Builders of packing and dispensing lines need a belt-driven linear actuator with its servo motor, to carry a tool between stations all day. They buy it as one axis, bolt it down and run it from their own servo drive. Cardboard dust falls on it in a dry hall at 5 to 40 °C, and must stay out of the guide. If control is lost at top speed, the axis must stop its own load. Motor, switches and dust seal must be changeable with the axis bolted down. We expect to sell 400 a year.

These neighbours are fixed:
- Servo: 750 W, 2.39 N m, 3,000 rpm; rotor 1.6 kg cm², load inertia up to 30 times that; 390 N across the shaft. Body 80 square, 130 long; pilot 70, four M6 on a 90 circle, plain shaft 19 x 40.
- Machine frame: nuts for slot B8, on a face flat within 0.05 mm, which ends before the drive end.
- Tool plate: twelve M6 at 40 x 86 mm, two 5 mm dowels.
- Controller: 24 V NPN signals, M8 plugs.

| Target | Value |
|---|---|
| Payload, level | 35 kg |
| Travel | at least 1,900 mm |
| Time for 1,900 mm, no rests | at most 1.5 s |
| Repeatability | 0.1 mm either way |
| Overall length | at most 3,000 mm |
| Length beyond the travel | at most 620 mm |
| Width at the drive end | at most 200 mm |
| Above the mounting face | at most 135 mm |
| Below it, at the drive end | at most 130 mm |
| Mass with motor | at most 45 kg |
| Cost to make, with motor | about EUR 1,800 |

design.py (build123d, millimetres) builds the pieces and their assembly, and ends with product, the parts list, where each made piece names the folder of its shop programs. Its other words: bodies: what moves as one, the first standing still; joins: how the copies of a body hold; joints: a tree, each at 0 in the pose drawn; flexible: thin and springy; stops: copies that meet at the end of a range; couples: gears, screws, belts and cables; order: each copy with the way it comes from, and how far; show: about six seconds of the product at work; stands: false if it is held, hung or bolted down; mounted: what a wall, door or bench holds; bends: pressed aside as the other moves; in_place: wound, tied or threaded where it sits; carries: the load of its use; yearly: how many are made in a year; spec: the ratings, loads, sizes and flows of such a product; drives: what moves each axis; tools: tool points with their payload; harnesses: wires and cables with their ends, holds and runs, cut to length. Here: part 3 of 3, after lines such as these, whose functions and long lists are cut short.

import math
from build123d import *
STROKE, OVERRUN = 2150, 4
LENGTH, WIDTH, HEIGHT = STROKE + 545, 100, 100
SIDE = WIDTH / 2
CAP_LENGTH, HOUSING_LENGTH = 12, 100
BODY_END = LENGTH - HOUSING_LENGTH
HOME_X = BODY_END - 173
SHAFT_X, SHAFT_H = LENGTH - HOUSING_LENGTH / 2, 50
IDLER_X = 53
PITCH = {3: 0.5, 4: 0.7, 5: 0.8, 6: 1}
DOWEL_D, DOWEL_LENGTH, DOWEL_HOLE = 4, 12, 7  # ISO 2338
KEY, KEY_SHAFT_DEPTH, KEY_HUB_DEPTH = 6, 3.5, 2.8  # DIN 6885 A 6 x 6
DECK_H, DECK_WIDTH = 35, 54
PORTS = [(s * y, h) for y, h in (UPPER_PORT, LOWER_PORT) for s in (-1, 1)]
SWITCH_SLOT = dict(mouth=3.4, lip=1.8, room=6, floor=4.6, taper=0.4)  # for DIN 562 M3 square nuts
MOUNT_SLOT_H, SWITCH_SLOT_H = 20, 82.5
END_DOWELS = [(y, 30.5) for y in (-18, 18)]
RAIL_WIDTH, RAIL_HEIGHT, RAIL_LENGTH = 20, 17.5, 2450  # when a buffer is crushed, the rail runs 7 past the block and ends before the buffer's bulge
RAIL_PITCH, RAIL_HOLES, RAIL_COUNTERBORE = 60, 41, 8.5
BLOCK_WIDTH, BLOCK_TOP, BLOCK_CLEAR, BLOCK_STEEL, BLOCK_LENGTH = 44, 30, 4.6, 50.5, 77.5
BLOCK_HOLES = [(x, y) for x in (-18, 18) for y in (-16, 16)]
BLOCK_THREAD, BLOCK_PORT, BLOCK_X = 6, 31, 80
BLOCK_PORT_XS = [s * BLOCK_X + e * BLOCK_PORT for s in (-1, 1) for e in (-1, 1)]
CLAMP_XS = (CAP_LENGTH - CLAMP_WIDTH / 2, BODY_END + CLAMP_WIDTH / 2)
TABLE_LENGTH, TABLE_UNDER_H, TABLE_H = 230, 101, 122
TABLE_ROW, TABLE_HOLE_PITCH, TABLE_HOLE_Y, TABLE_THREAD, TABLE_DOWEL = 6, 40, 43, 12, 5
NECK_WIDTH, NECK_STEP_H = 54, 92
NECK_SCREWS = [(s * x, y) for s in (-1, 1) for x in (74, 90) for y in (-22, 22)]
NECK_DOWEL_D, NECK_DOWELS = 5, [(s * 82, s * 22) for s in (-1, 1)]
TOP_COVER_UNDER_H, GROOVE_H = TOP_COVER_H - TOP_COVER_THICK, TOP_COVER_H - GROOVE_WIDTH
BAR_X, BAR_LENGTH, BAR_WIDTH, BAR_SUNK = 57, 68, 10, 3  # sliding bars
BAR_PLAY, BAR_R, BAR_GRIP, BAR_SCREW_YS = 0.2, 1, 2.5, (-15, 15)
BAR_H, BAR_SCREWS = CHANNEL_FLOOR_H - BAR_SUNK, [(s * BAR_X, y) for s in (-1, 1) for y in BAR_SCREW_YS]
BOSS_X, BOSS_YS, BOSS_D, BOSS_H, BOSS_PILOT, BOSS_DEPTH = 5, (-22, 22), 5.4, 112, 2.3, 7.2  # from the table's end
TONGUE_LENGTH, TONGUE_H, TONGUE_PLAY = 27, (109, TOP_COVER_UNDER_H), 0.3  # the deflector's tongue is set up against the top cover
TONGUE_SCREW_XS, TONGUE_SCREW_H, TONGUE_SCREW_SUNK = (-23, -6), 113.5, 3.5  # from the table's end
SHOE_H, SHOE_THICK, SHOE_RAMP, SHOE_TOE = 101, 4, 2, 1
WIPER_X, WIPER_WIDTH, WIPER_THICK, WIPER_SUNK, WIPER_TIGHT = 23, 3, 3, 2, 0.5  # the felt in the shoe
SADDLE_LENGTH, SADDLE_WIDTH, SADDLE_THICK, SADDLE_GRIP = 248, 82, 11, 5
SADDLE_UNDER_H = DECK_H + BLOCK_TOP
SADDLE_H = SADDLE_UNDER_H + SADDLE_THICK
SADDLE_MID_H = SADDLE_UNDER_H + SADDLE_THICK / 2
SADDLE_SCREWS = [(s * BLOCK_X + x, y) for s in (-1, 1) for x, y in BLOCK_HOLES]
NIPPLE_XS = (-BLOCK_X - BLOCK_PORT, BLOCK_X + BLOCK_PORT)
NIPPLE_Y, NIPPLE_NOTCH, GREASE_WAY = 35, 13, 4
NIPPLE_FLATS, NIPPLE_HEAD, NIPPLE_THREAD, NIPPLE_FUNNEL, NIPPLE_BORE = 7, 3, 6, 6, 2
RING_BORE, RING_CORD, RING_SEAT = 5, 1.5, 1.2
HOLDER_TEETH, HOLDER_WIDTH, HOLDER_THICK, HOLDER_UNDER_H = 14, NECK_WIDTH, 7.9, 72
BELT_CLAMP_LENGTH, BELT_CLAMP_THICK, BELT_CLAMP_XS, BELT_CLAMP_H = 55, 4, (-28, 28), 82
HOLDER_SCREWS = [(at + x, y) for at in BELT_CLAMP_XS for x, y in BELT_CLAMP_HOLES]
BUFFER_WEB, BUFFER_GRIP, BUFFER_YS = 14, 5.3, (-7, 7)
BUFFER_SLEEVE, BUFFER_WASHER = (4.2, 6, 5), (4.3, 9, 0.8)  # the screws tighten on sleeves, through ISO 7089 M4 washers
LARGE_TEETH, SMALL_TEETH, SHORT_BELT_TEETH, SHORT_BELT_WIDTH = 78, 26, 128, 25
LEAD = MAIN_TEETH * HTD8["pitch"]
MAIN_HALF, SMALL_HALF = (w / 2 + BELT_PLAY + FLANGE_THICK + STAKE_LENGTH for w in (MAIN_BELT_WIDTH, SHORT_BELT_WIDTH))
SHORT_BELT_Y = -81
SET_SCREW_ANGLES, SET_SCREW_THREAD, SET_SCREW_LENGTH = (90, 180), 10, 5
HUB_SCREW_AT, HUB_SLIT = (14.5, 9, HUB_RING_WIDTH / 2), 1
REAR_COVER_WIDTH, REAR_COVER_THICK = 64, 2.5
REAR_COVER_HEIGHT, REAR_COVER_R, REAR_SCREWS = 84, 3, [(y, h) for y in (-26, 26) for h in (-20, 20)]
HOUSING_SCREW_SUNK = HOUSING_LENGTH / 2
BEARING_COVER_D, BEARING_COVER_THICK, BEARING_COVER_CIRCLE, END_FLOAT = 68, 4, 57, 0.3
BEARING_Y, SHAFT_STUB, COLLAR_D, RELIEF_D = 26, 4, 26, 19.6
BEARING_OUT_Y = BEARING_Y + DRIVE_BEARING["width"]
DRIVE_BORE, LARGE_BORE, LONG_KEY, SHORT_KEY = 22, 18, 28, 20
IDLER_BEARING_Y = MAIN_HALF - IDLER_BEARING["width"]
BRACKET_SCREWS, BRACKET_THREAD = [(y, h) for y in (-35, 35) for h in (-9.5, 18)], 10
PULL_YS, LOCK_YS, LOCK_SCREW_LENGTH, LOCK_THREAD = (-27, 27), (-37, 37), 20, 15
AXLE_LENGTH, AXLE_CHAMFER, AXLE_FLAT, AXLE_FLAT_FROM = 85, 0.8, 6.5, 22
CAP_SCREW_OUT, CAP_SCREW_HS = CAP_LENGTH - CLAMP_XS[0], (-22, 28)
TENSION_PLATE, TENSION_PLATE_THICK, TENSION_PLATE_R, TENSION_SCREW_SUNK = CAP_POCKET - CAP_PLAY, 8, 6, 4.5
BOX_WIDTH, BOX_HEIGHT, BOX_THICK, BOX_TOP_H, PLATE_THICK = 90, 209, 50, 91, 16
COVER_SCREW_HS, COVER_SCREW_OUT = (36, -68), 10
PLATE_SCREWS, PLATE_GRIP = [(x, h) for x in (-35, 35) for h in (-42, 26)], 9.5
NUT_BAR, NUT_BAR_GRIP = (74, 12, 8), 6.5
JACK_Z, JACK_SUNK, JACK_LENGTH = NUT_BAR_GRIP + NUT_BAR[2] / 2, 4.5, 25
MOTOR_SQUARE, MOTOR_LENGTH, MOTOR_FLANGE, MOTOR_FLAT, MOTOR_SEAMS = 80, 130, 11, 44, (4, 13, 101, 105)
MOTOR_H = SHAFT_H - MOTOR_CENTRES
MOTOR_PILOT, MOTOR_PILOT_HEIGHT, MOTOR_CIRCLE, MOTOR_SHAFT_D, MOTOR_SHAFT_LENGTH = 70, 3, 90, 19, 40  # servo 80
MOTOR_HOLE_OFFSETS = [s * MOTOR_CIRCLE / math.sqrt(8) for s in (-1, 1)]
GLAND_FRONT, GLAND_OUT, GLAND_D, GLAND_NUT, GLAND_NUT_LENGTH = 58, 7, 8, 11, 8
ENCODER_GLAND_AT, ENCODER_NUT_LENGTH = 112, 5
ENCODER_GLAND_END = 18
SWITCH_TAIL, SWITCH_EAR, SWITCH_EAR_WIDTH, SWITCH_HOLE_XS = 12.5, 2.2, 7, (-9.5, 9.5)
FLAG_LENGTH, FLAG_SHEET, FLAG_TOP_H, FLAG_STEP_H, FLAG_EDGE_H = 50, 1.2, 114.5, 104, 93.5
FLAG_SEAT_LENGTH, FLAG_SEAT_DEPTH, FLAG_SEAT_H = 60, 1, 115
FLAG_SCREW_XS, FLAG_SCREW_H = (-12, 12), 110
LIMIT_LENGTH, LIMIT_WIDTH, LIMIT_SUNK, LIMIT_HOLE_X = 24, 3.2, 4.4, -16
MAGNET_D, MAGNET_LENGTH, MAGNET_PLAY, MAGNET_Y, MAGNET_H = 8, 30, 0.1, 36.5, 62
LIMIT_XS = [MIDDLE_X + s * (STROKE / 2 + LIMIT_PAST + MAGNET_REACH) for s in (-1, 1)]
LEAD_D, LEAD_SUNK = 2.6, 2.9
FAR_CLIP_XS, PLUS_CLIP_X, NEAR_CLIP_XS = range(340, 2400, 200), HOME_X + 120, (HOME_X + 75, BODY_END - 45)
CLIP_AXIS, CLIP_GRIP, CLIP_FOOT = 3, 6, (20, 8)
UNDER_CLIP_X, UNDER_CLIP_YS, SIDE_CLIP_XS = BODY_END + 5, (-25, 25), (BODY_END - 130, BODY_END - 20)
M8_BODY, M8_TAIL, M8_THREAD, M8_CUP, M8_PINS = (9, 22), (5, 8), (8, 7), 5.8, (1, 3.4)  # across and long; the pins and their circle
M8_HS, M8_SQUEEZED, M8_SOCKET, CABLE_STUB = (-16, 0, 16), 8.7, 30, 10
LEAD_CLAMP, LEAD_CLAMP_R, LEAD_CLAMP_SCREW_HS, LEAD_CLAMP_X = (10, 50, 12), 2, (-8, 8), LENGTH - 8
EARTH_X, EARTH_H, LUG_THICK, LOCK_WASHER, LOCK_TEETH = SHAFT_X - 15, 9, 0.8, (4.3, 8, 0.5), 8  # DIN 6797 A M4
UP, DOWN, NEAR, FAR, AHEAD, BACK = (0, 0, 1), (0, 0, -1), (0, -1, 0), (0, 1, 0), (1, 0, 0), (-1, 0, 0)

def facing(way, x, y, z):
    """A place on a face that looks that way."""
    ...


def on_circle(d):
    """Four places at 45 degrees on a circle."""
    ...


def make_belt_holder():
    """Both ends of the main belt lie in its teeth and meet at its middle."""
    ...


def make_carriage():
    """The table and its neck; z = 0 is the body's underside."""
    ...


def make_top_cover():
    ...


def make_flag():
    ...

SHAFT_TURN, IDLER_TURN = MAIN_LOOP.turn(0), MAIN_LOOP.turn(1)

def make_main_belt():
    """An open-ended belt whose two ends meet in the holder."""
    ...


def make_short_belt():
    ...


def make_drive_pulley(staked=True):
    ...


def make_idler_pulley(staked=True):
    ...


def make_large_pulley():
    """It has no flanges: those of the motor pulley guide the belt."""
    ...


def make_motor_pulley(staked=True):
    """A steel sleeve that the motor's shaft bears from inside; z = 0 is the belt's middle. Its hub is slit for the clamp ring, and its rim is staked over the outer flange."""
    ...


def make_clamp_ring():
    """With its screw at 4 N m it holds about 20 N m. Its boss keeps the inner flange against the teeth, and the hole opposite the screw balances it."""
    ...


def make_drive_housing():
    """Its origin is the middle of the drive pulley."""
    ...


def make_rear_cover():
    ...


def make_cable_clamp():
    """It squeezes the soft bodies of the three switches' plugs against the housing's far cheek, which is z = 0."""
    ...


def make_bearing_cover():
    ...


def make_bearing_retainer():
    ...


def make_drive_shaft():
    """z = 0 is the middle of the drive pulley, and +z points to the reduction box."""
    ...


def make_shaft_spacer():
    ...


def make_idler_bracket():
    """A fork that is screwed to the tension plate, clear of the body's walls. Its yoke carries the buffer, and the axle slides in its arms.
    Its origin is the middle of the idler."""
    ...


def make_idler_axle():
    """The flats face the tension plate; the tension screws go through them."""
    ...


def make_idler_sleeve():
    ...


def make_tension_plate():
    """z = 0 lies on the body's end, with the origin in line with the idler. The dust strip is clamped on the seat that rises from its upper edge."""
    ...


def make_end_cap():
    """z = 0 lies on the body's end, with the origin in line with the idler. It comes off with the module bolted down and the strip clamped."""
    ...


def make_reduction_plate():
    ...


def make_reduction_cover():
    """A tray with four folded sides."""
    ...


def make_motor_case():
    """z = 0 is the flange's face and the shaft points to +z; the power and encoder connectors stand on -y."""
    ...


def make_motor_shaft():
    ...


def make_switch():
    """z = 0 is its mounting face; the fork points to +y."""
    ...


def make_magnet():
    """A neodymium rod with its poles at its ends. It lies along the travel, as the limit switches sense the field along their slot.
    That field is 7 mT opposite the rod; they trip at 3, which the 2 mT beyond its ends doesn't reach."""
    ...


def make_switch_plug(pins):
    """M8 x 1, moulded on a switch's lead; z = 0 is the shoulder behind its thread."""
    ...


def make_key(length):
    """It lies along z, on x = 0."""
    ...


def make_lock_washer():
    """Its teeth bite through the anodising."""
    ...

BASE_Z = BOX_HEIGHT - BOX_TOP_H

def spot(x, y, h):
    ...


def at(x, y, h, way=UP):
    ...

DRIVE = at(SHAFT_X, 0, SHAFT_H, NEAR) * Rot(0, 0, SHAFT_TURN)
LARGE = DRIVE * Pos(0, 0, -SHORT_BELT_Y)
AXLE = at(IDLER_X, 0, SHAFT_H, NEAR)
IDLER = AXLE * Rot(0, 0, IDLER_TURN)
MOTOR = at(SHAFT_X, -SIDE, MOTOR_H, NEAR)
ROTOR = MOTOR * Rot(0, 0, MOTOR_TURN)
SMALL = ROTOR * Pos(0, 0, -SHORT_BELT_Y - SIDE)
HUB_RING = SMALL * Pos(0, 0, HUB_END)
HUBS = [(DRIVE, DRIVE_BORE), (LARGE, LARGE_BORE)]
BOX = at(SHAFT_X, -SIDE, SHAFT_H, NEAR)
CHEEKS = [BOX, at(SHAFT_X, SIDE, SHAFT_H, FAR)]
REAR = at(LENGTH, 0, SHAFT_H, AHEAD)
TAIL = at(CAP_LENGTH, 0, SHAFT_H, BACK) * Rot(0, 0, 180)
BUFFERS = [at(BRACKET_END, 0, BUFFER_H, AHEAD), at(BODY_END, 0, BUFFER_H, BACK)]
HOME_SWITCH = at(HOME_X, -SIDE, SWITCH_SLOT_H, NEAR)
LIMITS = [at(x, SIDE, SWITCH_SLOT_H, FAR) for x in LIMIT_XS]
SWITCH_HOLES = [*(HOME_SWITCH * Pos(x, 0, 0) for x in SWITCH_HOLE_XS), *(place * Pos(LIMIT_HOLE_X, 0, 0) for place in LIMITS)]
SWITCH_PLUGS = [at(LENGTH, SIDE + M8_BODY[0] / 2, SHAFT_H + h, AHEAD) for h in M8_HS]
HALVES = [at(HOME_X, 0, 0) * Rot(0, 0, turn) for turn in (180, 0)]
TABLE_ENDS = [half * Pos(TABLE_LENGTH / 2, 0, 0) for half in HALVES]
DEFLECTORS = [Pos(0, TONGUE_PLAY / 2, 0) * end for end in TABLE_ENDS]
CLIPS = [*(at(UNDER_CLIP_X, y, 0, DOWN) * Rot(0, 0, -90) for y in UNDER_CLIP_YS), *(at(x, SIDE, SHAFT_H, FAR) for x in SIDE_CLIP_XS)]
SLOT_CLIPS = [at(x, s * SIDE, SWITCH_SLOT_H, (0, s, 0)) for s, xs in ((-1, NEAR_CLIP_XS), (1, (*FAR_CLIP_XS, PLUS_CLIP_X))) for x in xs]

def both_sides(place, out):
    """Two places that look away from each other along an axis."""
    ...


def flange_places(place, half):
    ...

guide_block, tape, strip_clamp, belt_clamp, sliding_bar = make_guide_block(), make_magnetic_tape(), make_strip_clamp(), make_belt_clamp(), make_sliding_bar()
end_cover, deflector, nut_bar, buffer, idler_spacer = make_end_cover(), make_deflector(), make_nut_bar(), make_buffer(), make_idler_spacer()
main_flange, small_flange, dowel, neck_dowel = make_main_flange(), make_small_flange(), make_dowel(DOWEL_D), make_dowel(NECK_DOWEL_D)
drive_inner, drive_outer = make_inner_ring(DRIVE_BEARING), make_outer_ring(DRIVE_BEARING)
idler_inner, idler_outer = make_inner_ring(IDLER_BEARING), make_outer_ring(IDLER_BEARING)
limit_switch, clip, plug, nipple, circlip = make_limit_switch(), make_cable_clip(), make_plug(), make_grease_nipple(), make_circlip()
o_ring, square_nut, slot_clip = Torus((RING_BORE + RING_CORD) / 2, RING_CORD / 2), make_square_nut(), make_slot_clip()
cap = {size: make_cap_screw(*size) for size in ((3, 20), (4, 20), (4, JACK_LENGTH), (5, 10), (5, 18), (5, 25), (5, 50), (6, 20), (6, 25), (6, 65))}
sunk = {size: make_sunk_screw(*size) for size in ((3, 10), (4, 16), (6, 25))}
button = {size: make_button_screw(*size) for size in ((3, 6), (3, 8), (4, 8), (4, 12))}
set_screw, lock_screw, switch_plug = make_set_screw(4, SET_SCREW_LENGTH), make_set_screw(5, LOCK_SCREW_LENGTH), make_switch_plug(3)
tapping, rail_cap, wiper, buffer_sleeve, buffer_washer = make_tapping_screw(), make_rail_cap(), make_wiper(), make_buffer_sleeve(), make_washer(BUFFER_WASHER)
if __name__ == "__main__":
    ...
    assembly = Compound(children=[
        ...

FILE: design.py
        *[at(HOME_X + x, y, SADDLE_UNDER_H + SADDLE_GRIP) * cap[5, 10] for x, y in SADDLE_SCREWS],  # Block screw
        *[at(HOME_X + x, 0, SADDLE_UNDER_H + RING_SEAT / 2) * o_ring for x in BLOCK_PORT_XS],  # O-ring
        *[at(HOME_X + x, NIPPLE_Y, SADDLE_MID_H, FAR) * nipple for x in NIPPLE_XS],  # Grease nipple
        at(HOME_X, 0, HOLDER_UNDER_H) * make_belt_holder(),  # Belt holder-1
        *[at(HOME_X + x, 0, BELT_CLAMP_H) * belt_clamp for x in BELT_CLAMP_XS],  # Belt clamp
        *[at(HOME_X + x, y, BELT_CLAMP_H + BELT_CLAMP_THICK) * cap[4, 20] for x, y in HOLDER_SCREWS],  # Holder screw
        at(HOME_X, 0, 0) * make_carriage(),  # Carriage-1
        at(HOME_X - MAGNET_LENGTH / 2, MAGNET_Y, MAGNET_H, AHEAD) * make_magnet(),  # Magnet-1
        *[at(HOME_X + x, y, SADDLE_H - DOWEL_LENGTH / 2) * neck_dowel for x, y in NECK_DOWELS],  # Carriage dowel
        *[at(HOME_X + x, y, NECK_STEP_H) * cap[5, 25] for x, y in NECK_SCREWS],  # Carriage screw
        *[half * Pos(BAR_X, 0, BAR_H) * sliding_bar for half in HALVES],  # Sliding bar
        *[at(HOME_X + x, y, BAR_H + BAR_GRIP) * button[3, 8] for x, y in BAR_SCREWS],  # Sliding bar screw
        at(HOME_X, 0, TOP_COVER_UNDER_H) * make_top_cover(),  # Top cover-1
        *[place * deflector for place in DEFLECTORS],  # Deflector
        *[place * Pos(WIPER_X, 0, SHOE_H + WIPER_SUNK - WIPER_THICK) * wiper for place in DEFLECTORS],  # Wiper
        *[end * Pos(0, 0, TABLE_UNDER_H) * end_cover for end in TABLE_ENDS],  # End cover
        *[end * facing(DOWN, BOSS_X, y, TONGUE_H[0]) * tapping for end in TABLE_ENDS for y in BOSS_YS],  # End cover screw
        *[at(HOME_X + s * (TABLE_LENGTH / 2 + x), SIDE - TONGUE_SCREW_SUNK, TONGUE_SCREW_H, FAR) * cap[3, 20] for s in (-1, 1) for x in TONGUE_SCREW_XS],  # Deflector screw
        at(HOME_X, FLAG_SEAT_DEPTH - SIDE, FLAG_SCREW_H) * make_flag(),  # Flag-1
        *[at(HOME_X + x, FLAG_SEAT_DEPTH - SIDE - FLAG_SHEET, FLAG_SCREW_H, NEAR) * button[3, 6] for x in FLAG_SCREW_XS],  # Flag screw

        at(SHAFT_X, 0, SHAFT_H, NEAR) * make_main_belt(),  # Main belt-1
        at(SHAFT_X, 0, SHAFT_H) * make_drive_housing(),  # Drive housing-1
        *[at(BODY_END - DOWEL_LENGTH / 2, y, h, AHEAD) * dowel for y, h in END_DOWELS],  # Housing dowel
        *[at(LENGTH - HOUSING_SCREW_SUNK, y, h, AHEAD) * cap[6, 65] for y, h in PORTS],  # Housing screw
        REAR * make_rear_cover(),  # Rear cover-1
        *[REAR * Pos(y, h, REAR_COVER_THICK) * sunk[3, 10] for y, h in REAR_SCREWS],  # Rear cover screw
        DRIVE * make_drive_shaft(),  # Drive shaft-1
        DRIVE * make_drive_pulley(),  # Drive pulley-1
        *[place * main_flange for wheel in (DRIVE, IDLER) for place in flange_places(wheel, MAIN_HALF)],  # Main flange
        DRIVE * Pos(DRIVE_BORE / 2 - KEY_SHAFT_DEPTH, 0, 0) * make_key(LONG_KEY),  # Long key-1
        DRIVE * Pos(0, 0, -BEARING_Y) * make_shaft_spacer(),  # Shaft spacer-1
        *[place * drive_inner for place in both_sides(DRIVE, BEARING_Y)],  # Drive bearing inner
        *[place * drive_outer for place in both_sides(DRIVE, BEARING_Y)],  # Drive bearing outer
        *[place * circlip for place in both_sides(DRIVE, BEARING_OUT_Y)],  # Circlip
        CHEEKS[0] * make_bearing_retainer(),  # Bearing retainer-1
        CHEEKS[1] * make_bearing_cover(),  # Bearing cover-1
        *[cheek * Pos(x, y) * sunk[3, 10] for cheek in CHEEKS for x, y in on_circle(BEARING_COVER_CIRCLE)],  # Bearing cover screw
        *[place * buffer for place in BUFFERS],  # Buffer
        *[place * Pos(y, 0, 0) * buffer_sleeve for place in BUFFERS for y in BUFFER_YS],  # Buffer sleeve
        *[place * Pos(y, 0, BUFFER_SLEEVE[2]) * buffer_washer for place in BUFFERS for y in BUFFER_YS],  # Buffer washer
        *[place * Pos(y, 0, BUFFER_SLEEVE[2] + BUFFER_WASHER[2]) * button[4, 12] for place in BUFFERS for y in BUFFER_YS],  # Buffer screw

        at(IDLER_X, 0, SHAFT_H) * make_idler_bracket(),  # Idler bracket-1
        AXLE * Rot(0, 0, 90) * make_idler_axle(),  # Idler axle-1
        IDLER * make_idler_pulley(),  # Idler pulley-1
        *[place * idler_inner for place in both_sides(AXLE, IDLER_BEARING_Y)],  # Idler bearing inner
        *[place * idler_outer for place in both_sides(AXLE, IDLER_BEARING_Y)],  # Idler bearing outer
        AXLE * Pos(0, 0, -IDLER_BEARING_Y) * make_idler_sleeve(),  # Idler sleeve-1
        *[place * idler_spacer for place in both_sides(AXLE, MAIN_HALF)],  # Idler spacer
        TAIL * make_tension_plate(),  # Tension plate-1
        *[at(CAP_LENGTH - TENSION_PLATE_THICK, y, h, BACK) * sunk[6, 25] for y, h in PORTS],  # Tension plate screw
        *[TAIL * Pos(y, h, TENSION_PLATE_THICK) * sunk[4, 16] for y, h in BRACKET_SCREWS],  # Bracket screw
        *[TAIL * Pos(y, 0, TENSION_PLATE_THICK - TENSION_SCREW_SUNK) * cap[5, 50] for y in PULL_YS],  # Tension screw
        *[at(IDLER_X - AXLE_FLAT - LOCK_SCREW_LENGTH, y, SHAFT_H, BACK) * lock_screw for y in LOCK_YS],  # Locking set screw
        TAIL * make_end_cap(),  # End cap-1
        *[at(CLAMP_XS[0], SIDE, SHAFT_H + h, FAR) * sunk[3, 10] for h in CAP_SCREW_HS],  # End cap screw

        BOX * make_reduction_plate(),  # Reduction plate-1
        *[BOX * Pos(x, h, PLATE_GRIP) * cap[6, 20] for x, h in PLATE_SCREWS],  # Plate screw
        MOTOR * make_motor_case(),  # Motor case-1
        ROTOR * make_motor_shaft(),  # Motor shaft-1
        *[MOTOR * facing(DOWN, x, y, -MOTOR_FLANGE) * cap[6, 25] for x, y in on_circle(MOTOR_CIRCLE)],  # Motor screw
        *[MOTOR * Pos(0, y, NUT_BAR_GRIP) * nut_bar for y in MOTOR_HOLE_OFFSETS],  # Nut bar
        at(SHAFT_X, -SIDE - JACK_Z, JACK_SUNK - BASE_Z, DOWN) * cap[4, JACK_LENGTH],  # Jack screw-1
        LARGE * make_large_pulley(),  # Large pulley-1
        SMALL * make_motor_pulley(),  # Motor pulley-1
        *[place * small_flange for place in flange_places(SMALL, SMALL_HALF)],  # Small flange
        HUB_RING * make_clamp_ring(),  # Clamp ring-1
        HUB_RING * facing(FAR, *HUB_SCREW_AT) * cap[4, 20],  # Clamp ring screw-1
        LARGE * Pos(LARGE_BORE / 2 - KEY_SHAFT_DEPTH, 0, 0) * make_key(SHORT_KEY),  # Short key-1
        *[wheel * Rot(0, 0, a) * facing(AHEAD, d / 2 + SET_SCREW_LENGTH, 0, 0) * set_screw for wheel, d in HUBS for a in SET_SCREW_ANGLES],  # Pulley set screw
        at(SHAFT_X, SHORT_BELT_Y, SHAFT_H, NEAR) * Rot(0, 0, 90) * make_short_belt(),  # Short belt-1
        BOX * make_reduction_cover(),  # Reduction cover-1
        *[at(SHAFT_X + s * BOX_WIDTH / 2, -SIDE - COVER_SCREW_OUT, h, (s, 0, 0)) * button[4, 8] for s in (-1, 1) for h in COVER_SCREW_HS],  # Cover screw

        HOME_SWITCH * make_switch(),  # Home switch-1
        *[place * limit_switch for place in LIMITS],  # Limit switch
        *[place * Pos(0, 0, -SWITCH_SLOT["lip"]) * square_nut for place in SWITCH_HOLES],  # Square nut
        *[place * Pos(0, 0, SWITCH_EAR) * button[3, 6] for place in SWITCH_HOLES[:2]],  # Home switch screw
        *[place * Pos(0, 0, SWITCH_EAR) * button[3, 6] for place in SWITCH_HOLES[2:]],  # Limit switch screw
        *[place * slot_clip for place in SLOT_CLIPS],  # Slot clip
        *[place * clip for place in CLIPS],  # Cable clip
        *[place * switch_plug for place in SWITCH_PLUGS[:2]],  # Three-pin plug
        SWITCH_PLUGS[2] * make_switch_plug(4),  # Four-pin plug-1
        at(LEAD_CLAMP_X, SIDE, SHAFT_H, FAR) * make_cable_clamp(),  # Cable clamp-1
        *[at(LEAD_CLAMP_X, SIDE + LEAD_CLAMP[2], SHAFT_H + h, FAR) * cap[3, 20] for h in LEAD_CLAMP_SCREW_HS],  # Cable clamp screw
        at(EARTH_X, SIDE, EARTH_H, FAR) * make_lock_washer(),  # Earth lock washer-1
        at(EARTH_X, SIDE + LOCK_WASHER[2] + LUG_THICK, EARTH_H, FAR) * button[4, 8],  # Earth screw-1
    ])


def made(name, material, finish, **more):
    return {name: {"folder": name.lower().replace(" ", "_"), "material": material, "finish": finish, **more}}


def copies(name, *numbers):
    """Copies 1 to n, or those from one number to another."""
    first, last = numbers if len(numbers) > 1 else (1, numbers[0])
    return [f"{name}-{k}" for k in range(first, last + 1)]


def put(what, way=None, travel=30):
    return {"put": [what] if isinstance(what, str) else what, **({"from": list(way), "travel": travel} if way else {})}

def thread(m, start, end, male=False):
    return {"male": male, "d": m, "pitch": PITCH[m], "from": list(start), "to": list(end)}


def flanged(wheel, flange, first=1):
    return [put(wheel), put(f"{flange}-{first}", NEAR), put(f"{flange}-{first + 1}", FAR)]


def set_screws(first, turn):
    return [put(f"Pulley set screw-{first + k}", (math.cos(math.radians(turn + a)), 0, math.sin(math.radians(turn + a)))) for k, a in enumerate(SET_SCREW_ANGLES)]


def buffer_steps(k, way):
    return [put(f"Buffer-{k}", way), *(put(copies(name, 2 * k - 1, 2 * k), way) for name in ("Buffer sleeve", "Buffer washer", "Buffer screw"))]


def bearing(name, k):
    return [f"{name} bearing inner-{k}", f"{name} bearing outer-{k}"]


ALUMINIUM, SHEET_ALUMINIUM, STAINLESS, ACETAL = "aluminium 6061-T6", "aluminium 5052-H32", "stainless steel 304", "acetal (POM)"
ANODISED, BRIGHT, PAINT = "aluminium", "stainless steel", "#cfd0d4 paint"
SERVO = "AC servo motor, frame 80, 200 V 750 W 2.39 N m 3000 rpm, high-inertia rotor 1.6 kg cm2, plain shaft, absolute encoder"
SWITCH = dict(finish="#8f8f85 plastic", material="PBT-GF30", grams=3)
SWITCH_PLUG = dict(finish="black plastic", material="TPU", grams=4)
STANDARD = {
    "Rail screw": "ISO4762 M5x18", "Strip screw": "ISO10642 M3x10", "Block screw": "ISO4762 M5x10", "O-ring": "ORING 5x1.5",
    "Magnet": "MAGNET 8x30", "Holder screw": "ISO4762 M4x20", "Carriage dowel": "ISO2338 5x12", "Carriage screw": "ISO4762 M5x25",
    "End cover screw": "TAPPING 2.9x9.5", "Deflector screw": "ISO4762 M3x20", "Flag screw": "ISO7380 M3x6", "Housing dowel": "ISO2338 4x12",
    "Housing screw": "ISO4762 M6x65", "Rear cover screw": "ISO10642 M3x10", "Drive bearing inner": "BEARING 6204", "Drive bearing outer": "BEARING 6204",
    "Bearing cover screw": "ISO10642 M3x10", "Buffer screw": "ISO7380 M4x12", "Bracket screw": "ISO10642 M4x16", "Idler bearing inner": "BEARING 6202",
    "Idler bearing outer": "BEARING 6202", "Tension plate screw": "ISO10642 M6x25", "Tension screw": "ISO4762 M5x50", "Locking set screw": "ISO4026 M5x20",
    "End cap screw": "ISO10642 M3x10", "Jack screw": "ISO4762 M4x25", "Plate screw": "ISO4762 M6x20", "Motor screw": "ISO4762 M6x25",
    "Pulley set screw": "ISO4026 M4x5", "Cover screw": "ISO7380 M4x8", "Home switch screw": "ISO7380 M3x6", "Limit switch screw": "ISO7380 M3x6",
    "Cable clamp screw": "ISO4762 M3x20", "Earth screw": "ISO7380 M4x8", "Sliding bar screw": "ISO7380 M3x8", "Buffer washer": "ISO7089 M4",
    "Clamp ring screw": "ISO4762 M4x20",
}
OUTSIDE_SCREWS = ("Jack screw", "Strip screw", "Deflector screw", "Flag screw", "Housing screw", "Rear cover screw", "Bearing cover screw", "End cap screw",
                  "Motor screw", "Cover screw", "Home switch screw", "Limit switch screw", "Cable clamp screw", "Earth screw")
# A motor turn is 64 mm, so top speed is 2810 rpm, and the full load is 28 times the rotor's inertia.
# It shuttles over the whole stroke at 4.5 m/s2 without a rest, on 0.95 x the rated torque RMS.
# The servo drive's torque limit is set to twice the rating, which the short belt's tension carries within the 390 N that the motor's shaft bears.
MOTOR_TORQUE, TORQUE_LIMIT, MOTOR_AMPS, EFFICIENCY, PAYLOAD_KG, SPEED = 2.39, 2, 4.4, 0.93, 40, 3000
THRUST = round(MOTOR_TORQUE * EFFICIENCY * LARGE_TEETH / SMALL_TEETH * math.tau / LEAD * 1000)
PEAK_THRUST = TORQUE_LIMIT * THRUST
TRAVEL = [-STROKE - OVERRUN, OVERRUN]


# Each switch comes off from outside with its lead and plug. The leads have slack for setting; a switch that goes further takes its plug along.
# The controller's cables screw onto the plugs; those of the two limits have different pins and can't be swapped
def clip_hold(copy, place, height):
    return {"by": copy, "at": list((place * Pos(0, 0, height)).position), "along": list(place.x_axis.direction)}


CLIP_HOLDS = {**{f"c{k}": clip_hold(f"Cable clip-{k}", place, CLIP_AXIS) for k, place in enumerate(CLIPS, 1)},
              **{f"s{k}": clip_hold(f"Slot clip-{k}", place, -LEAD_SUNK) for k, place in enumerate(SLOT_CLIPS, 1)}}


def switch_lead(signal, switch, leaves, out, plug, groove, pins, run):
    """The lead of a switch, to its plug in that groove of the clamp, and the start of the controller's cable."""
    tail, mouth, onward = (list((SWITCH_PLUGS[groove] * Pos(0, 0, z)).position) for z in (-M8_BODY[1] - M8_TAIL[1], M8_THREAD[1], M8_THREAD[1] + M8_SOCKET + CABLE_STUB))
    cores = (("+24V", "1", "brown", 0.035), ("0V", "3", "blue", 0.045), (signal, "4", "black", 0.01))

    def cable(start, end):
        return [{"kind": "3x0.14 cable", "d": LEAD_D, "from": start, "to": end, "cores": [[net, pin, pin, colour, amps] for net, pin, colour, amps in cores]}]

    return [{"name": f"{signal.capitalize()} lead",
             "ends": {"switch": {"on": switch, "by": "lead", "at": leaves, "out": out},
                      "plug": {"on": plug, "drawn": plug, "by": f"M8 {pins}", "at": tail, "out": BACK, "keyed": "marker sleeves"}},
             "holds": {name: CLIP_HOLDS[name] for name in run if isinstance(name, str)},
             "runs": [["switch", *run, "plug"]], "cables": cable("switch", "plug")},
            {"name": f"{signal.capitalize()} cable",
             "ends": {"socket": {"on": plug, "by": f"M8 {pins}", "at": mouth, "out": AHEAD, "keyed": "marker sleeves"},
                      "controller": {"by": "open", "at": onward, "out": BACK}},
             "runs": [["socket", CABLE_STUB, "controller"]], "cables": cable("socket", "controller")}]


MINUS_LEAVES, PLUS_LEAVES = (spot(x + LIMIT_LENGTH / 2, SIDE - LEAD_SUNK, SWITCH_SLOT_H) for x in LIMIT_XS)
LEAD_Y = SIDE + LEAD_D
SWITCH_HARNESSES = [
    *switch_lead("HOME", "Home switch-1", spot(HOME_X, -LEAD_Y, SWITCH_SLOT_H - SWITCH_TAIL), DOWN, "Three-pin plug-1", 0, 3,
                 [115, spot(HOME_X + 16, -LEAD_Y, 48), spot(HOME_X + 45, -LEAD_Y, 78), "s1", NEAR_CLIP_XS[1] - NEAR_CLIP_XS[0], "s2",
                  140, spot(BODY_END - 18, -LEAD_Y, SWITCH_SLOT_H), spot(BODY_END + 1, -LEAD_Y, 60), spot(BODY_END + 2, -LEAD_Y - 2, 8),
                  "c1", UNDER_CLIP_YS[1] - UNDER_CLIP_YS[0], "c2", 130, spot(UNDER_CLIP_X, LEAD_Y + 4, 12), spot(BODY_END + 25, LEAD_Y + 2, 34)]),
    *switch_lead("PLUS LIMIT", "Limit switch-2", PLUS_LEAVES, AHEAD, "Four-pin plug-1", 2, 4,
                 [PLUS_CLIP_X - PLUS_LEAVES[0], f"s{len(SLOT_CLIPS)}", 127, spot(BODY_END - 25, LEAD_Y, SWITCH_SLOT_H), spot(BODY_END + 30, LEAD_Y + 2, 62)]),
    *switch_lead("MINUS LIMIT", "Limit switch-1", MINUS_LEAVES, AHEAD, "Three-pin plug-2", 1, 3,
                 [*(step for k, (a, b) in enumerate(zip([MINUS_LEAVES[0], *FAR_CLIP_XS], FAR_CLIP_XS), len(NEAR_CLIP_XS) + 1) for step in (b - a, f"s{k}")),
                  134, spot(FAR_CLIP_XS[-1] + 25, LEAD_Y, SWITCH_SLOT_H), spot(FAR_CLIP_XS[-1] + 80, LEAD_Y, SHAFT_H), "c3", SIDE_CLIP_XS[1] - SIDE_CLIP_XS[0], "c4", 95]),
]

# The motor's two cables go on to the servo drive
GLAND_H, GLAND_Y, ENCODER_Y = MOTOR_H - MOTOR_SQUARE / 2 - GLAND_OUT, GLAND_FRONT - SIDE, ENCODER_GLAND_AT - SIDE
MOTOR_HARNESSES = [
    {"name": "Motor power",
     "ends": {"motor": {"on": "Motor case-1", "by": "lead", "at": spot(SHAFT_X, GLAND_Y, GLAND_H), "out": NEAR},
              "drive": {"by": "open", "at": spot(LENGTH, GLAND_Y - 42, GLAND_H), "out": BACK}},
     "runs": [["motor", 75, "drive"]],
     "cables": [{"kind": "4x0.75 screened cable 600 V", "d": 6.5, "from": "motor", "to": "drive",
                 "cores": [["U", "1", "1", "red", MOTOR_AMPS], ["V", "2", "2", "white", MOTOR_AMPS], ["W", "3", "3", "black", MOTOR_AMPS], ["PE", "4", "4", "green-yellow"]]}]},
    {"name": "Encoder",
     "ends": {"encoder": {"on": "Motor case-1", "by": "lead", "at": spot(SHAFT_X + ENCODER_GLAND_END, ENCODER_Y, GLAND_H), "out": AHEAD},
              "drive": {"by": "open", "at": spot(LENGTH, ENCODER_Y, GLAND_H), "out": BACK}},
     "runs": [["encoder", LENGTH - SHAFT_X - ENCODER_GLAND_END, "drive"]],
     "cables": [{"kind": "4x0.25 screened twisted-pair cable", "d": 5.5, "from": "encoder", "to": "drive",
                 "cores": [["+5V", "1", "1", "red", 0.15], ["GND", "2", "2", "black", 0.15], ["SD+", "3", "3", "blue", 0.02], ["SD-", "4", "4", "violet", 0.02]]}]},
]

# The anodised frame is bonded by a lead of its own
EARTH_HARNESS = {
    "name": "Frame earth", "after": "Earth screw-1",
    "ends": {"frame": {"on": "Earth screw-1", "by": "ring M4", "at": spot(EARTH_X, SIDE + LOCK_WASHER[2], EARTH_H), "out": AHEAD, "row": FAR},
             "cabinet": {"by": "open", "at": spot(LENGTH, LEAD_Y, EARTH_H), "out": BACK}},
    "runs": [["frame", 55, "cabinet"]],
    "wires": [["PE", "frame.1", "cabinet.1", "2.5 mm2 green-yellow"]],
}

product = {
    "name": "Belt-driven linear actuator with servo motor",
    "yearly": 400,
    "pieces": {
        **made("Body", "aluminium 6063-T6", ANODISED),
        **made("Dust strip", "stainless spring steel 301", "silver", flexible=True),
        **made("Strip clamp", STAINLESS, BRIGHT),
        **made("Saddle", ALUMINIUM, ANODISED),
        **made("Belt holder", ALUMINIUM, ANODISED),
        **made("Belt clamp", ALUMINIUM, ANODISED),
        **made("Carriage", ALUMINIUM, ANODISED),
        **made("Top cover", SHEET_ALUMINIUM, ANODISED),
        **made("Sliding bar", ACETAL, "white plastic"),
        **made("Deflector", ACETAL, "white plastic"),
        **made("Wiper", "felt", "grey felt"),
        **made("End cover", "ABS", "#cfd0d4 plastic"),
        **made("Flag", STAINLESS, BRIGHT),
        **made("Drive housing", ALUMINIUM, ANODISED),
        **made("Rear cover", SHEET_ALUMINIUM, ANODISED),
        **made("Cable clamp", ACETAL, "white plastic"),
        **made("Bearing cover", ALUMINIUM, ANODISED),
        **made("Bearing retainer", ALUMINIUM, ANODISED),
        **made("Drive shaft", "steel C45", "steel"),
        **made("Shaft spacer", "free-cutting steel 11SMnPb30", "blackened steel"),
        **made("Drive pulley", ALUMINIUM, ANODISED, set=True),
        **made("Idler pulley", ALUMINIUM, ANODISED, set=True),
        **made("Large pulley", ALUMINIUM, ANODISED),
        **made("Motor pulley", "steel C45", "blackened steel", set=True),
        **made("Clamp ring", "steel C45", "blackened steel"),
        **made("Main flange", SHEET_ALUMINIUM, ANODISED),
        **made("Small flange", SHEET_ALUMINIUM, ANODISED),
        **made("Buffer", "rubber PU", "black rubber"),
        **made("Idler bracket", ALUMINIUM, ANODISED),
        **made("Idler axle", "steel C45", "steel"),
        **made("Idler sleeve", "free-cutting steel 11SMnPb30", "blackened steel"),
        **made("Idler spacer", "free-cutting steel 11SMnPb30", "blackened steel"),
        # Quenched and tempered, for the force of a buffer stop
        **made("Tension plate", "steel C45", "blackened steel"),
        **made("End cap", ALUMINIUM, ANODISED),
        **made("Reduction plate", ALUMINIUM, ANODISED),
        **made("Nut bar", "mild steel S235", "blackened steel"),
        **made("Reduction cover", "steel DC01", PAINT),
        "Rail": {"bought": "profile rail 20 x 2450", "material": "hardened shaft steel", "finish": "steel", "grams": 5420},
        "Rail cap": {"bought": "bolt cap C5 for profile rail 20", "material": ACETAL, "finish": "green plastic"},
        "Guide block": {"bought": "square ball guide block 20, sealed, top grease ports", "material": "case-hardening steel 16MnCr5", "finish": "steel", "grams": 300,
                        "threads": [thread(5, (x, y, BLOCK_TOP), (x, y, BLOCK_TOP - BLOCK_THREAD)) for x, y in BLOCK_HOLES]},
        # The tape's rubber is filled with ferrite
        "Magnetic tape": {"bought": "self-adhesive magnetic tape 4 x 1.5", "material": "rubber", "finish": "black rubber", "grams": 57},
        "Main belt": {"bought": "open-ended timing belt HTD 8M, 30 wide, 5376 long, polyurethane with steel cords", "material": "rubber PU", "finish": "#e8e4d4 plastic", "grams": 1030},
        "Short belt": {"bought": "endless timing belt 384-3GT-25, rubber with glass cords", "material": "rubber CR", "finish": "black rubber", "grams": 30},
        "Motor case": {"bought": SERVO, "finish": PAINT, "material": "aluminium A380", "grams": 2530},
        "Motor shaft": {"bought": SERVO, "finish": "steel", "material": "steel C45", "grams": 170},
        "Long key": {"bought": "parallel key DIN 6885 A 6 x 6 x 28", "material": "steel C45", "finish": "steel"},
        "Short key": {"bought": "parallel key DIN 6885 A 6 x 6 x 20", "material": "steel C45", "finish": "steel"},
        "Circlip": {"bought": "circlip DIN 471 20 x 1.2", "material": "spring steel", "finish": "blackened steel", "flexible": True},
        "Grease nipple": {"bought": "funnel grease nipple DIN 3405 A M6", "material": "free-cutting steel 11SMnPb30", "finish": "zinc steel", "threads": [thread(6, (0, 0, 0), (0, 0, -NIPPLE_THREAD), True)]},
        "Grease hole plug": {"bought": "snap-in blanking plug 10", "material": "LDPE", "finish": "#cfd0d4 plastic"},
        "Buffer sleeve": {"bought": "spacer sleeve 4.2 x 6 x 5", "material": "free-cutting steel 11SMnPb30", "finish": "zinc steel"},
        "Square nut": {"bought": "square nut DIN 562 M3", "material": "mild steel S235", "finish": "zinc steel", "threads": [thread(3, (0, 0, 0), (0, 0, -1.8))]},
        "Home switch": {"bought": "slotted optical sensor 24 V 35 mA NPN, 5 mm gap, end lead", **SWITCH},
        "Limit switch": {"bought": "magnetic slot sensor 24 V 10 mA NPN normally closed, 3 mT along the slot, IP67, with LED and screw ear", **SWITCH},
        "Three-pin plug": {"bought": "moulded sensor plug M8, 3 pins", **SWITCH_PLUG},
        "Four-pin plug": {"bought": "moulded sensor plug M8, 4 pins", **SWITCH_PLUG},
        "Cable clip": {"bought": "self-adhesive cable clip 2.6", "material": "PA6", "finish": "white plastic"},
        "Slot clip": {"bought": "push-in cable clip 2.6 for sensor slot", "material": "TPE", "finish": "grey plastic"},
        "Earth lock washer": {"bought": "toothed lock washer DIN 6797 A M4", "material": "stainless spring steel 301", "finish": BRIGHT},
        **{name: {"bought": size, **({"finish": BRIGHT} if name in OUTSIDE_SCREWS else {})} for name, size in STANDARD.items()},
    },
    "bodies": {
        "frame": ["Body-1"],
        "carriage": ["Saddle-1", "Belt holder-1", "Carriage-1", "Top cover-1", "Flag-1", "Magnet-1",
                     *(c for name in ("Guide block", "Grease nipple", "Belt clamp", "Carriage dowel", "Sliding bar", "Deflector", "Wiper", "End cover", "Flag screw") for c in copies(name, 2)),
                     *(c for name in ("O-ring", "Sliding bar screw", "End cover screw", "Deflector screw") for c in copies(name, 4)),
                     *(c for name in ("Block screw", "Holder screw", "Carriage screw") for c in copies(name, 8))],
        "drive shaft": ["Drive shaft-1", "Drive pulley-1", "Long key-1", "Short key-1", "Shaft spacer-1", "Large pulley-1", *copies("Pulley set screw", 4),
                        *(c for name in ("Main flange", "Drive bearing inner", "Circlip") for c in copies(name, 2))],
        "idler": ["Idler pulley-1", *copies("Main flange", 3, 4), *copies("Idler bearing outer", 2)],
        "rotor": ["Motor shaft-1", "Motor pulley-1", "Clamp ring-1", "Clamp ring screw-1", *copies("Small flange", 2)],
    },
    # Set screws and the screws of carriage, buffers and motor get thread locker, and the idler's outer rings retaining compound, which is not listed
    "joins": [
        *([c, "Body-1", "glue"] for c in copies("Magnetic tape", 2)),
        *([c, "Drive housing-1", "glue"] for c in copies("Cable clip", 2)),
        *([c, "Body-1", "glue"] for c in copies("Cable clip", 3, 4)),
        ["Magnet-1", "Saddle-1", "glue"],
        *([c, "Body-1", "press"] for c in copies("Housing dowel", 2)),
        *([c, "Body-1", "snap"] for c in copies("Grease hole plug", 2) + copies("Slot clip", len(SLOT_CLIPS))),
        *([c, "Rail-1", "press"] for c in copies("Rail cap", RAIL_HOLES)),
        *([c, "Saddle-1", "press"] for c in copies("Carriage dowel", 2)),
        *([c, shoe, "press"] for c, shoe in zip(copies("Wiper", 2), copies("Deflector", 2))),
        *([c, "Drive shaft-1", "press"] for c in copies("Drive bearing inner", 2)),
        *([c, "Idler pulley-1", "press"] for c in copies("Idler bearing outer", 2)),
        *([wheel, c, "stake"] for wheel, flanges in (("Drive pulley-1", copies("Main flange", 2)), ("Idler pulley-1", copies("Main flange", 3, 4))) for c in flanges),
        ["Motor pulley-1", "Small flange-1", "stake"],
        ["Clamp ring-1", "Motor pulley-1", "clamp"],
        ["Motor pulley-1", "Motor shaft-1", "clamp"],
    ],
    "joints": [
        {"name": "x axis", "type": "slide", "on": "frame", "moves": "carriage", "at": spot(HOME_X, 0, DECK_H + RAIL_HEIGHT), "axis": AHEAD, "range": TRAVEL},
        {"name": "drive shaft", "type": "hinge", "on": "frame", "moves": "drive shaft", "at": spot(SHAFT_X, 0, SHAFT_H), "axis": FAR},
        {"name": "idler", "type": "hinge", "on": "frame", "moves": "idler", "at": spot(IDLER_X, 0, SHAFT_H), "axis": FAR},
        {"name": "rotor", "type": "hinge", "on": "frame", "moves": "rotor", "at": spot(SHAFT_X, -SIDE, MOTOR_H), "axis": FAR},
    ],
    # A buffer takes the 197 J of the full load at top speed in 20.5 mm, at 19.5 kN; the end cover is then 3.5 short of the strip clamp.
    # Within the stroke, the servo drive's position limits slow the carriage in time for its ends.
    "stops": [{"joint": "x axis", "at": end, "between": ["Saddle-1", buffer]} for end, buffer in zip(TRAVEL, copies("Buffer", 2))],
    # The rotor drives the shaft, and the shaft the carriage; the same ratios are written from the carriage backward
    "couples": [
        {"follows": "drive shaft", "drive": "x axis", "ratio": 360 / LEAD, "between": ["Drive pulley-1", "Belt holder-1"], "belt": "Main belt-1"},
        {"follows": "idler", "drive": "drive shaft", "ratio": 1, "between": ["Idler pulley-1", "Drive pulley-1"], "belt": "Main belt-1"},
        {"follows": "rotor", "drive": "drive shaft", "ratio": LARGE_TEETH / SMALL_TEETH, "between": ["Motor pulley-1", "Large pulley-1"], "belt": "Short belt-1"},
    ],
    "bends": [["Dust strip-1", c] for c in copies("Sliding bar", 2) + copies("Wiper", 2)],
    "drives": [{"joint": "x axis", "by": ["Motor case-1", "Motor shaft-1"], "rated": THRUST, "peak": PEAK_THRUST, "speed": SPEED, "brake": False}],
    "tools": [{"on": "Carriage-1", "at": spot(HOME_X, 0, TABLE_H), "payload_kg": PAYLOAD_KG}],
    "carries": [{"on": ["Carriage-1"], "newtons": 10 * PAYLOAD_KG}],
    # Supplies, all from a cabinet that stands apart:
    #   servo drive, 200 V three-phase, 4.4 A and earth, to the motor's power connector;
    #   servo drive, 5 V, 0.15 A and a serial pair, to the encoder's connector;
    #   controller, 24 V, under 0.1 A in all, and one input each, to the M8 plugs of the home switch and the two limit switches;
    #   earth bar, to the earth screw on the drive housing's far cheek.
    "harnesses": [*SWITCH_HARNESSES, *MOTOR_HARNESSES, EARTH_HARNESS],
    "stands": False,
    "mounted": ["Body-1"],
    "order": [
        put("Body-1"),
        put(copies("Magnetic tape", 2), UP),
        put("Rail-1", UP, 80),
        put(copies("Rail screw", RAIL_HOLES), UP, 80),
        put(copies("Rail cap", RAIL_HOLES), UP, 80),
        put(copies("Square nut", 2), AHEAD, 200),
        put("Home switch-1", NEAR),
        put(copies("Home switch screw", 2), NEAR),
        put("Square nut-3", BACK, LIMIT_XS[0]),
        put("Square nut-4", AHEAD, 200),
        put(copies("Limit switch", 2), FAR),
        put(copies("Limit switch screw", 2), FAR),
        # The blocks are screwed on with their ground sides pushed against the saddle's shoulder, and run from their transport bar onto the rail.
        {"group": "saddle", "steps": [
            put("Saddle-1"), put(copies("Carriage dowel", 2), UP), put("Magnet-1", FAR), put(copies("Grease nipple", 2), FAR), put(copies("O-ring", 4), DOWN),
            put(copies("Guide block", 2), DOWN), put(copies("Block screw", 8), UP)]},
        put("@saddle", AHEAD, 320),
        put(copies("Housing dowel", 2), AHEAD),
        # These two set screws are only started here, and are tightened through the housing's rear opening once the shaft is in
        {"group": "drive pulley", "steps": [*flanged("Drive pulley-1", "Main flange"), *set_screws(1, SHAFT_TURN)]},
        {"group": "shaft", "steps": [
            put("Drive shaft-1"), put("Long key-1", (math.cos(math.radians(SHAFT_TURN)), 0, math.sin(math.radians(SHAFT_TURN)))),
            put(bearing("Drive", 1), NEAR, 70), put("Circlip-1", NEAR, 60)]},
        {"group": "drive end", "steps": [
            put("Drive housing-1"), put("@drive pulley", AHEAD, 90), put("@shaft", NEAR, 100), put("Shaft spacer-1", FAR, 40), put(bearing("Drive", 2), FAR), put("Circlip-2", FAR),
            put("Bearing retainer-1", NEAR, 60), put(copies("Bearing cover screw", 4), NEAR), put("Bearing cover-1", FAR), put(copies("Bearing cover screw", 5, 8), FAR),
            put("Short key-1", (math.cos(math.radians(SHAFT_TURN)), 0, math.sin(math.radians(SHAFT_TURN)))),
            *buffer_steps(2, BACK)]},
        put("@drive end", AHEAD, 50),
        put(copies("Housing screw", 4), AHEAD, 120),
        put(copies("Cable clip", 2), DOWN),
        put(copies("Cable clip", 3, 4), FAR),
        {"group": "idler", "steps": [*flanged("Idler pulley-1", "Main flange", 3), put(bearing("Idler", 1), NEAR), put("Idler sleeve-1", FAR), put(bearing("Idler", 2), FAR)]},
        {"group": "idler end", "steps": [
            put("Idler bracket-1"), put("@idler", UP, 60), put(copies("Idler spacer", 2), UP, 45), put("Idler axle-1", NEAR, 95), *buffer_steps(1, AHEAD),
            put("Tension plate-1", BACK), put(copies("Bracket screw", 4), BACK), put(copies("Tension screw", 2), BACK, 60)]},
        put("@idler end", BACK, 140),
        put(copies("Tension plate screw", 4), BACK),
        put("Belt holder-1", UP, 40),
        {"put": ["Main belt-1"], "in_place": "threaded"},
        put(copies("Belt clamp", 2), UP),
        put(copies("Holder screw", 8), UP, 40),
        # The tension screws draw the belt to 500 N a strand and track it, before they are locked.
        put(copies("Locking set screw", 2), BACK, 50),
        put("End cap-1", BACK),
        put(copies("End cap screw", 2), FAR),
        put("Rear cover-1", AHEAD),
        put(copies("Rear cover screw", 4), AHEAD),
        put("Carriage-1", UP, 40),
        put(copies("Carriage screw", 8), UP, 60),
        put(copies("Sliding bar", 2), UP),
        put(copies("Sliding bar screw", 4), UP),
        put("Dust strip-1", UP),
        put("Top cover-1", BACK, 240),
        *(step for k, way in ((1, BACK), (2, AHEAD)) for step in (
            {"group": f"carriage end {k}", "steps": [put(f"End cover-{k}"), put(f"Deflector-{k}", DOWN), put(copies("End cover screw", 2 * k - 1, 2 * k), DOWN), put(f"Wiper-{k}", DOWN)]},
            {"put": [f"@carriage end {k}"], "path": [[way[0] * (TONGUE_LENGTH + 0.5), 0, 0], [0, 0, 30]]})),
        put(copies("Deflector screw", 4), FAR),
        put(copies("Strip clamp", 2), UP),
        put(copies("Strip screw", 4), UP),
        {"group": "motor pulley", "steps": [*flanged("Motor pulley-1", "Small flange"), put("Clamp ring-1", FAR)]},
        {"group": "motor", "steps": [put(["Motor case-1", "Motor shaft-1"]), put("@motor pulley", NEAR, 40), put("Clamp ring screw-1", tuple(HUB_RING.y_axis.direction))]},
        put("Reduction plate-1", NEAR, 50),
        put(copies("Plate screw", 4), NEAR),
        put("@motor", FAR, 60),
        put(copies("Nut bar", 2), NEAR),
        put(copies("Motor screw", 4), FAR, 145),
        put("Jack screw-1", DOWN, 40),
        put("Large pulley-1", NEAR),
        *set_screws(3, SHAFT_TURN),
        # With the motor slid up, the endless belt goes over the motor pulley's flange and onto the large pulley. The jack screw then draws the motor down to 380 N,
        {"put": ["Short belt-1"], "in_place": "wound"},
        put("Reduction cover-1", NEAR, 50),
        put(copies("Cover screw", 2), BACK),
        put(copies("Cover screw", 3, 4), AHEAD),
        {"put": ["Flag-1"], "path": [[0, -1.5, 0], [0, 0, 30]]},
        put(copies("Flag screw", 2), NEAR),
        put(copies("Grease hole plug", 2), FAR),
        put("Earth lock washer-1", FAR),
        put("Earth screw-1", FAR),
        put(copies("Slot clip", len(NEAR_CLIP_XS)), NEAR),
        put(copies("Slot clip", len(NEAR_CLIP_XS) + 1, len(SLOT_CLIPS)), FAR),
        put([*copies("Three-pin plug", 2), "Four-pin plug-1"], FAR),
        put("Cable clamp-1", FAR),
        put(copies("Cable clamp screw", 2), FAR),
    ],
    "show": [{"move": {"x axis": -STROKE}, "seconds": 2.5}, {"move": {"x axis": -STROKE / 2}, "seconds": 1.5}, {"move": {"x axis": 0}, "seconds": 2}],
    "spec": {
        "size": [LENGTH + M8_THREAD[1], BOX_THICK + MOTOR_LENGTH, BASE_Z + TABLE_H],
        "grams": 37400,
        "volts": 200,
        "watts": 750,
        "work": [{"drive": "x axis", "by": "motor", "out": "x axis", "travel": STROKE, "newtons": THRUST, "rated": round(THRUST / EFFICIENCY)}],
        "loads": [{"on": "Carriage-1", "newtons": 10 * PAYLOAD_KG, "way": DOWN}, {"on": "Carriage-1", "newtons": PEAK_THRUST, "way": AHEAD, "at": spot(HOME_X, TABLE_HOLE_Y, TABLE_H)}],
        "mates": [["Reduction plate-1", "servo 80 input"], ["Body-1", "slot B8"], ["Body-1", "rail bed 20"], ["Saddle-1", "square block 20 table"],
                  ["Drive housing-1", "housing seat 6204"], ["Drive shaft-1", "shaft seat 6204"], ["Idler pulley-1", "housing seat 6202"],
                  ["Large pulley-1", "keyed hub 18"], ["Drive pulley-1", "keyed hub 22"]],
    },
}
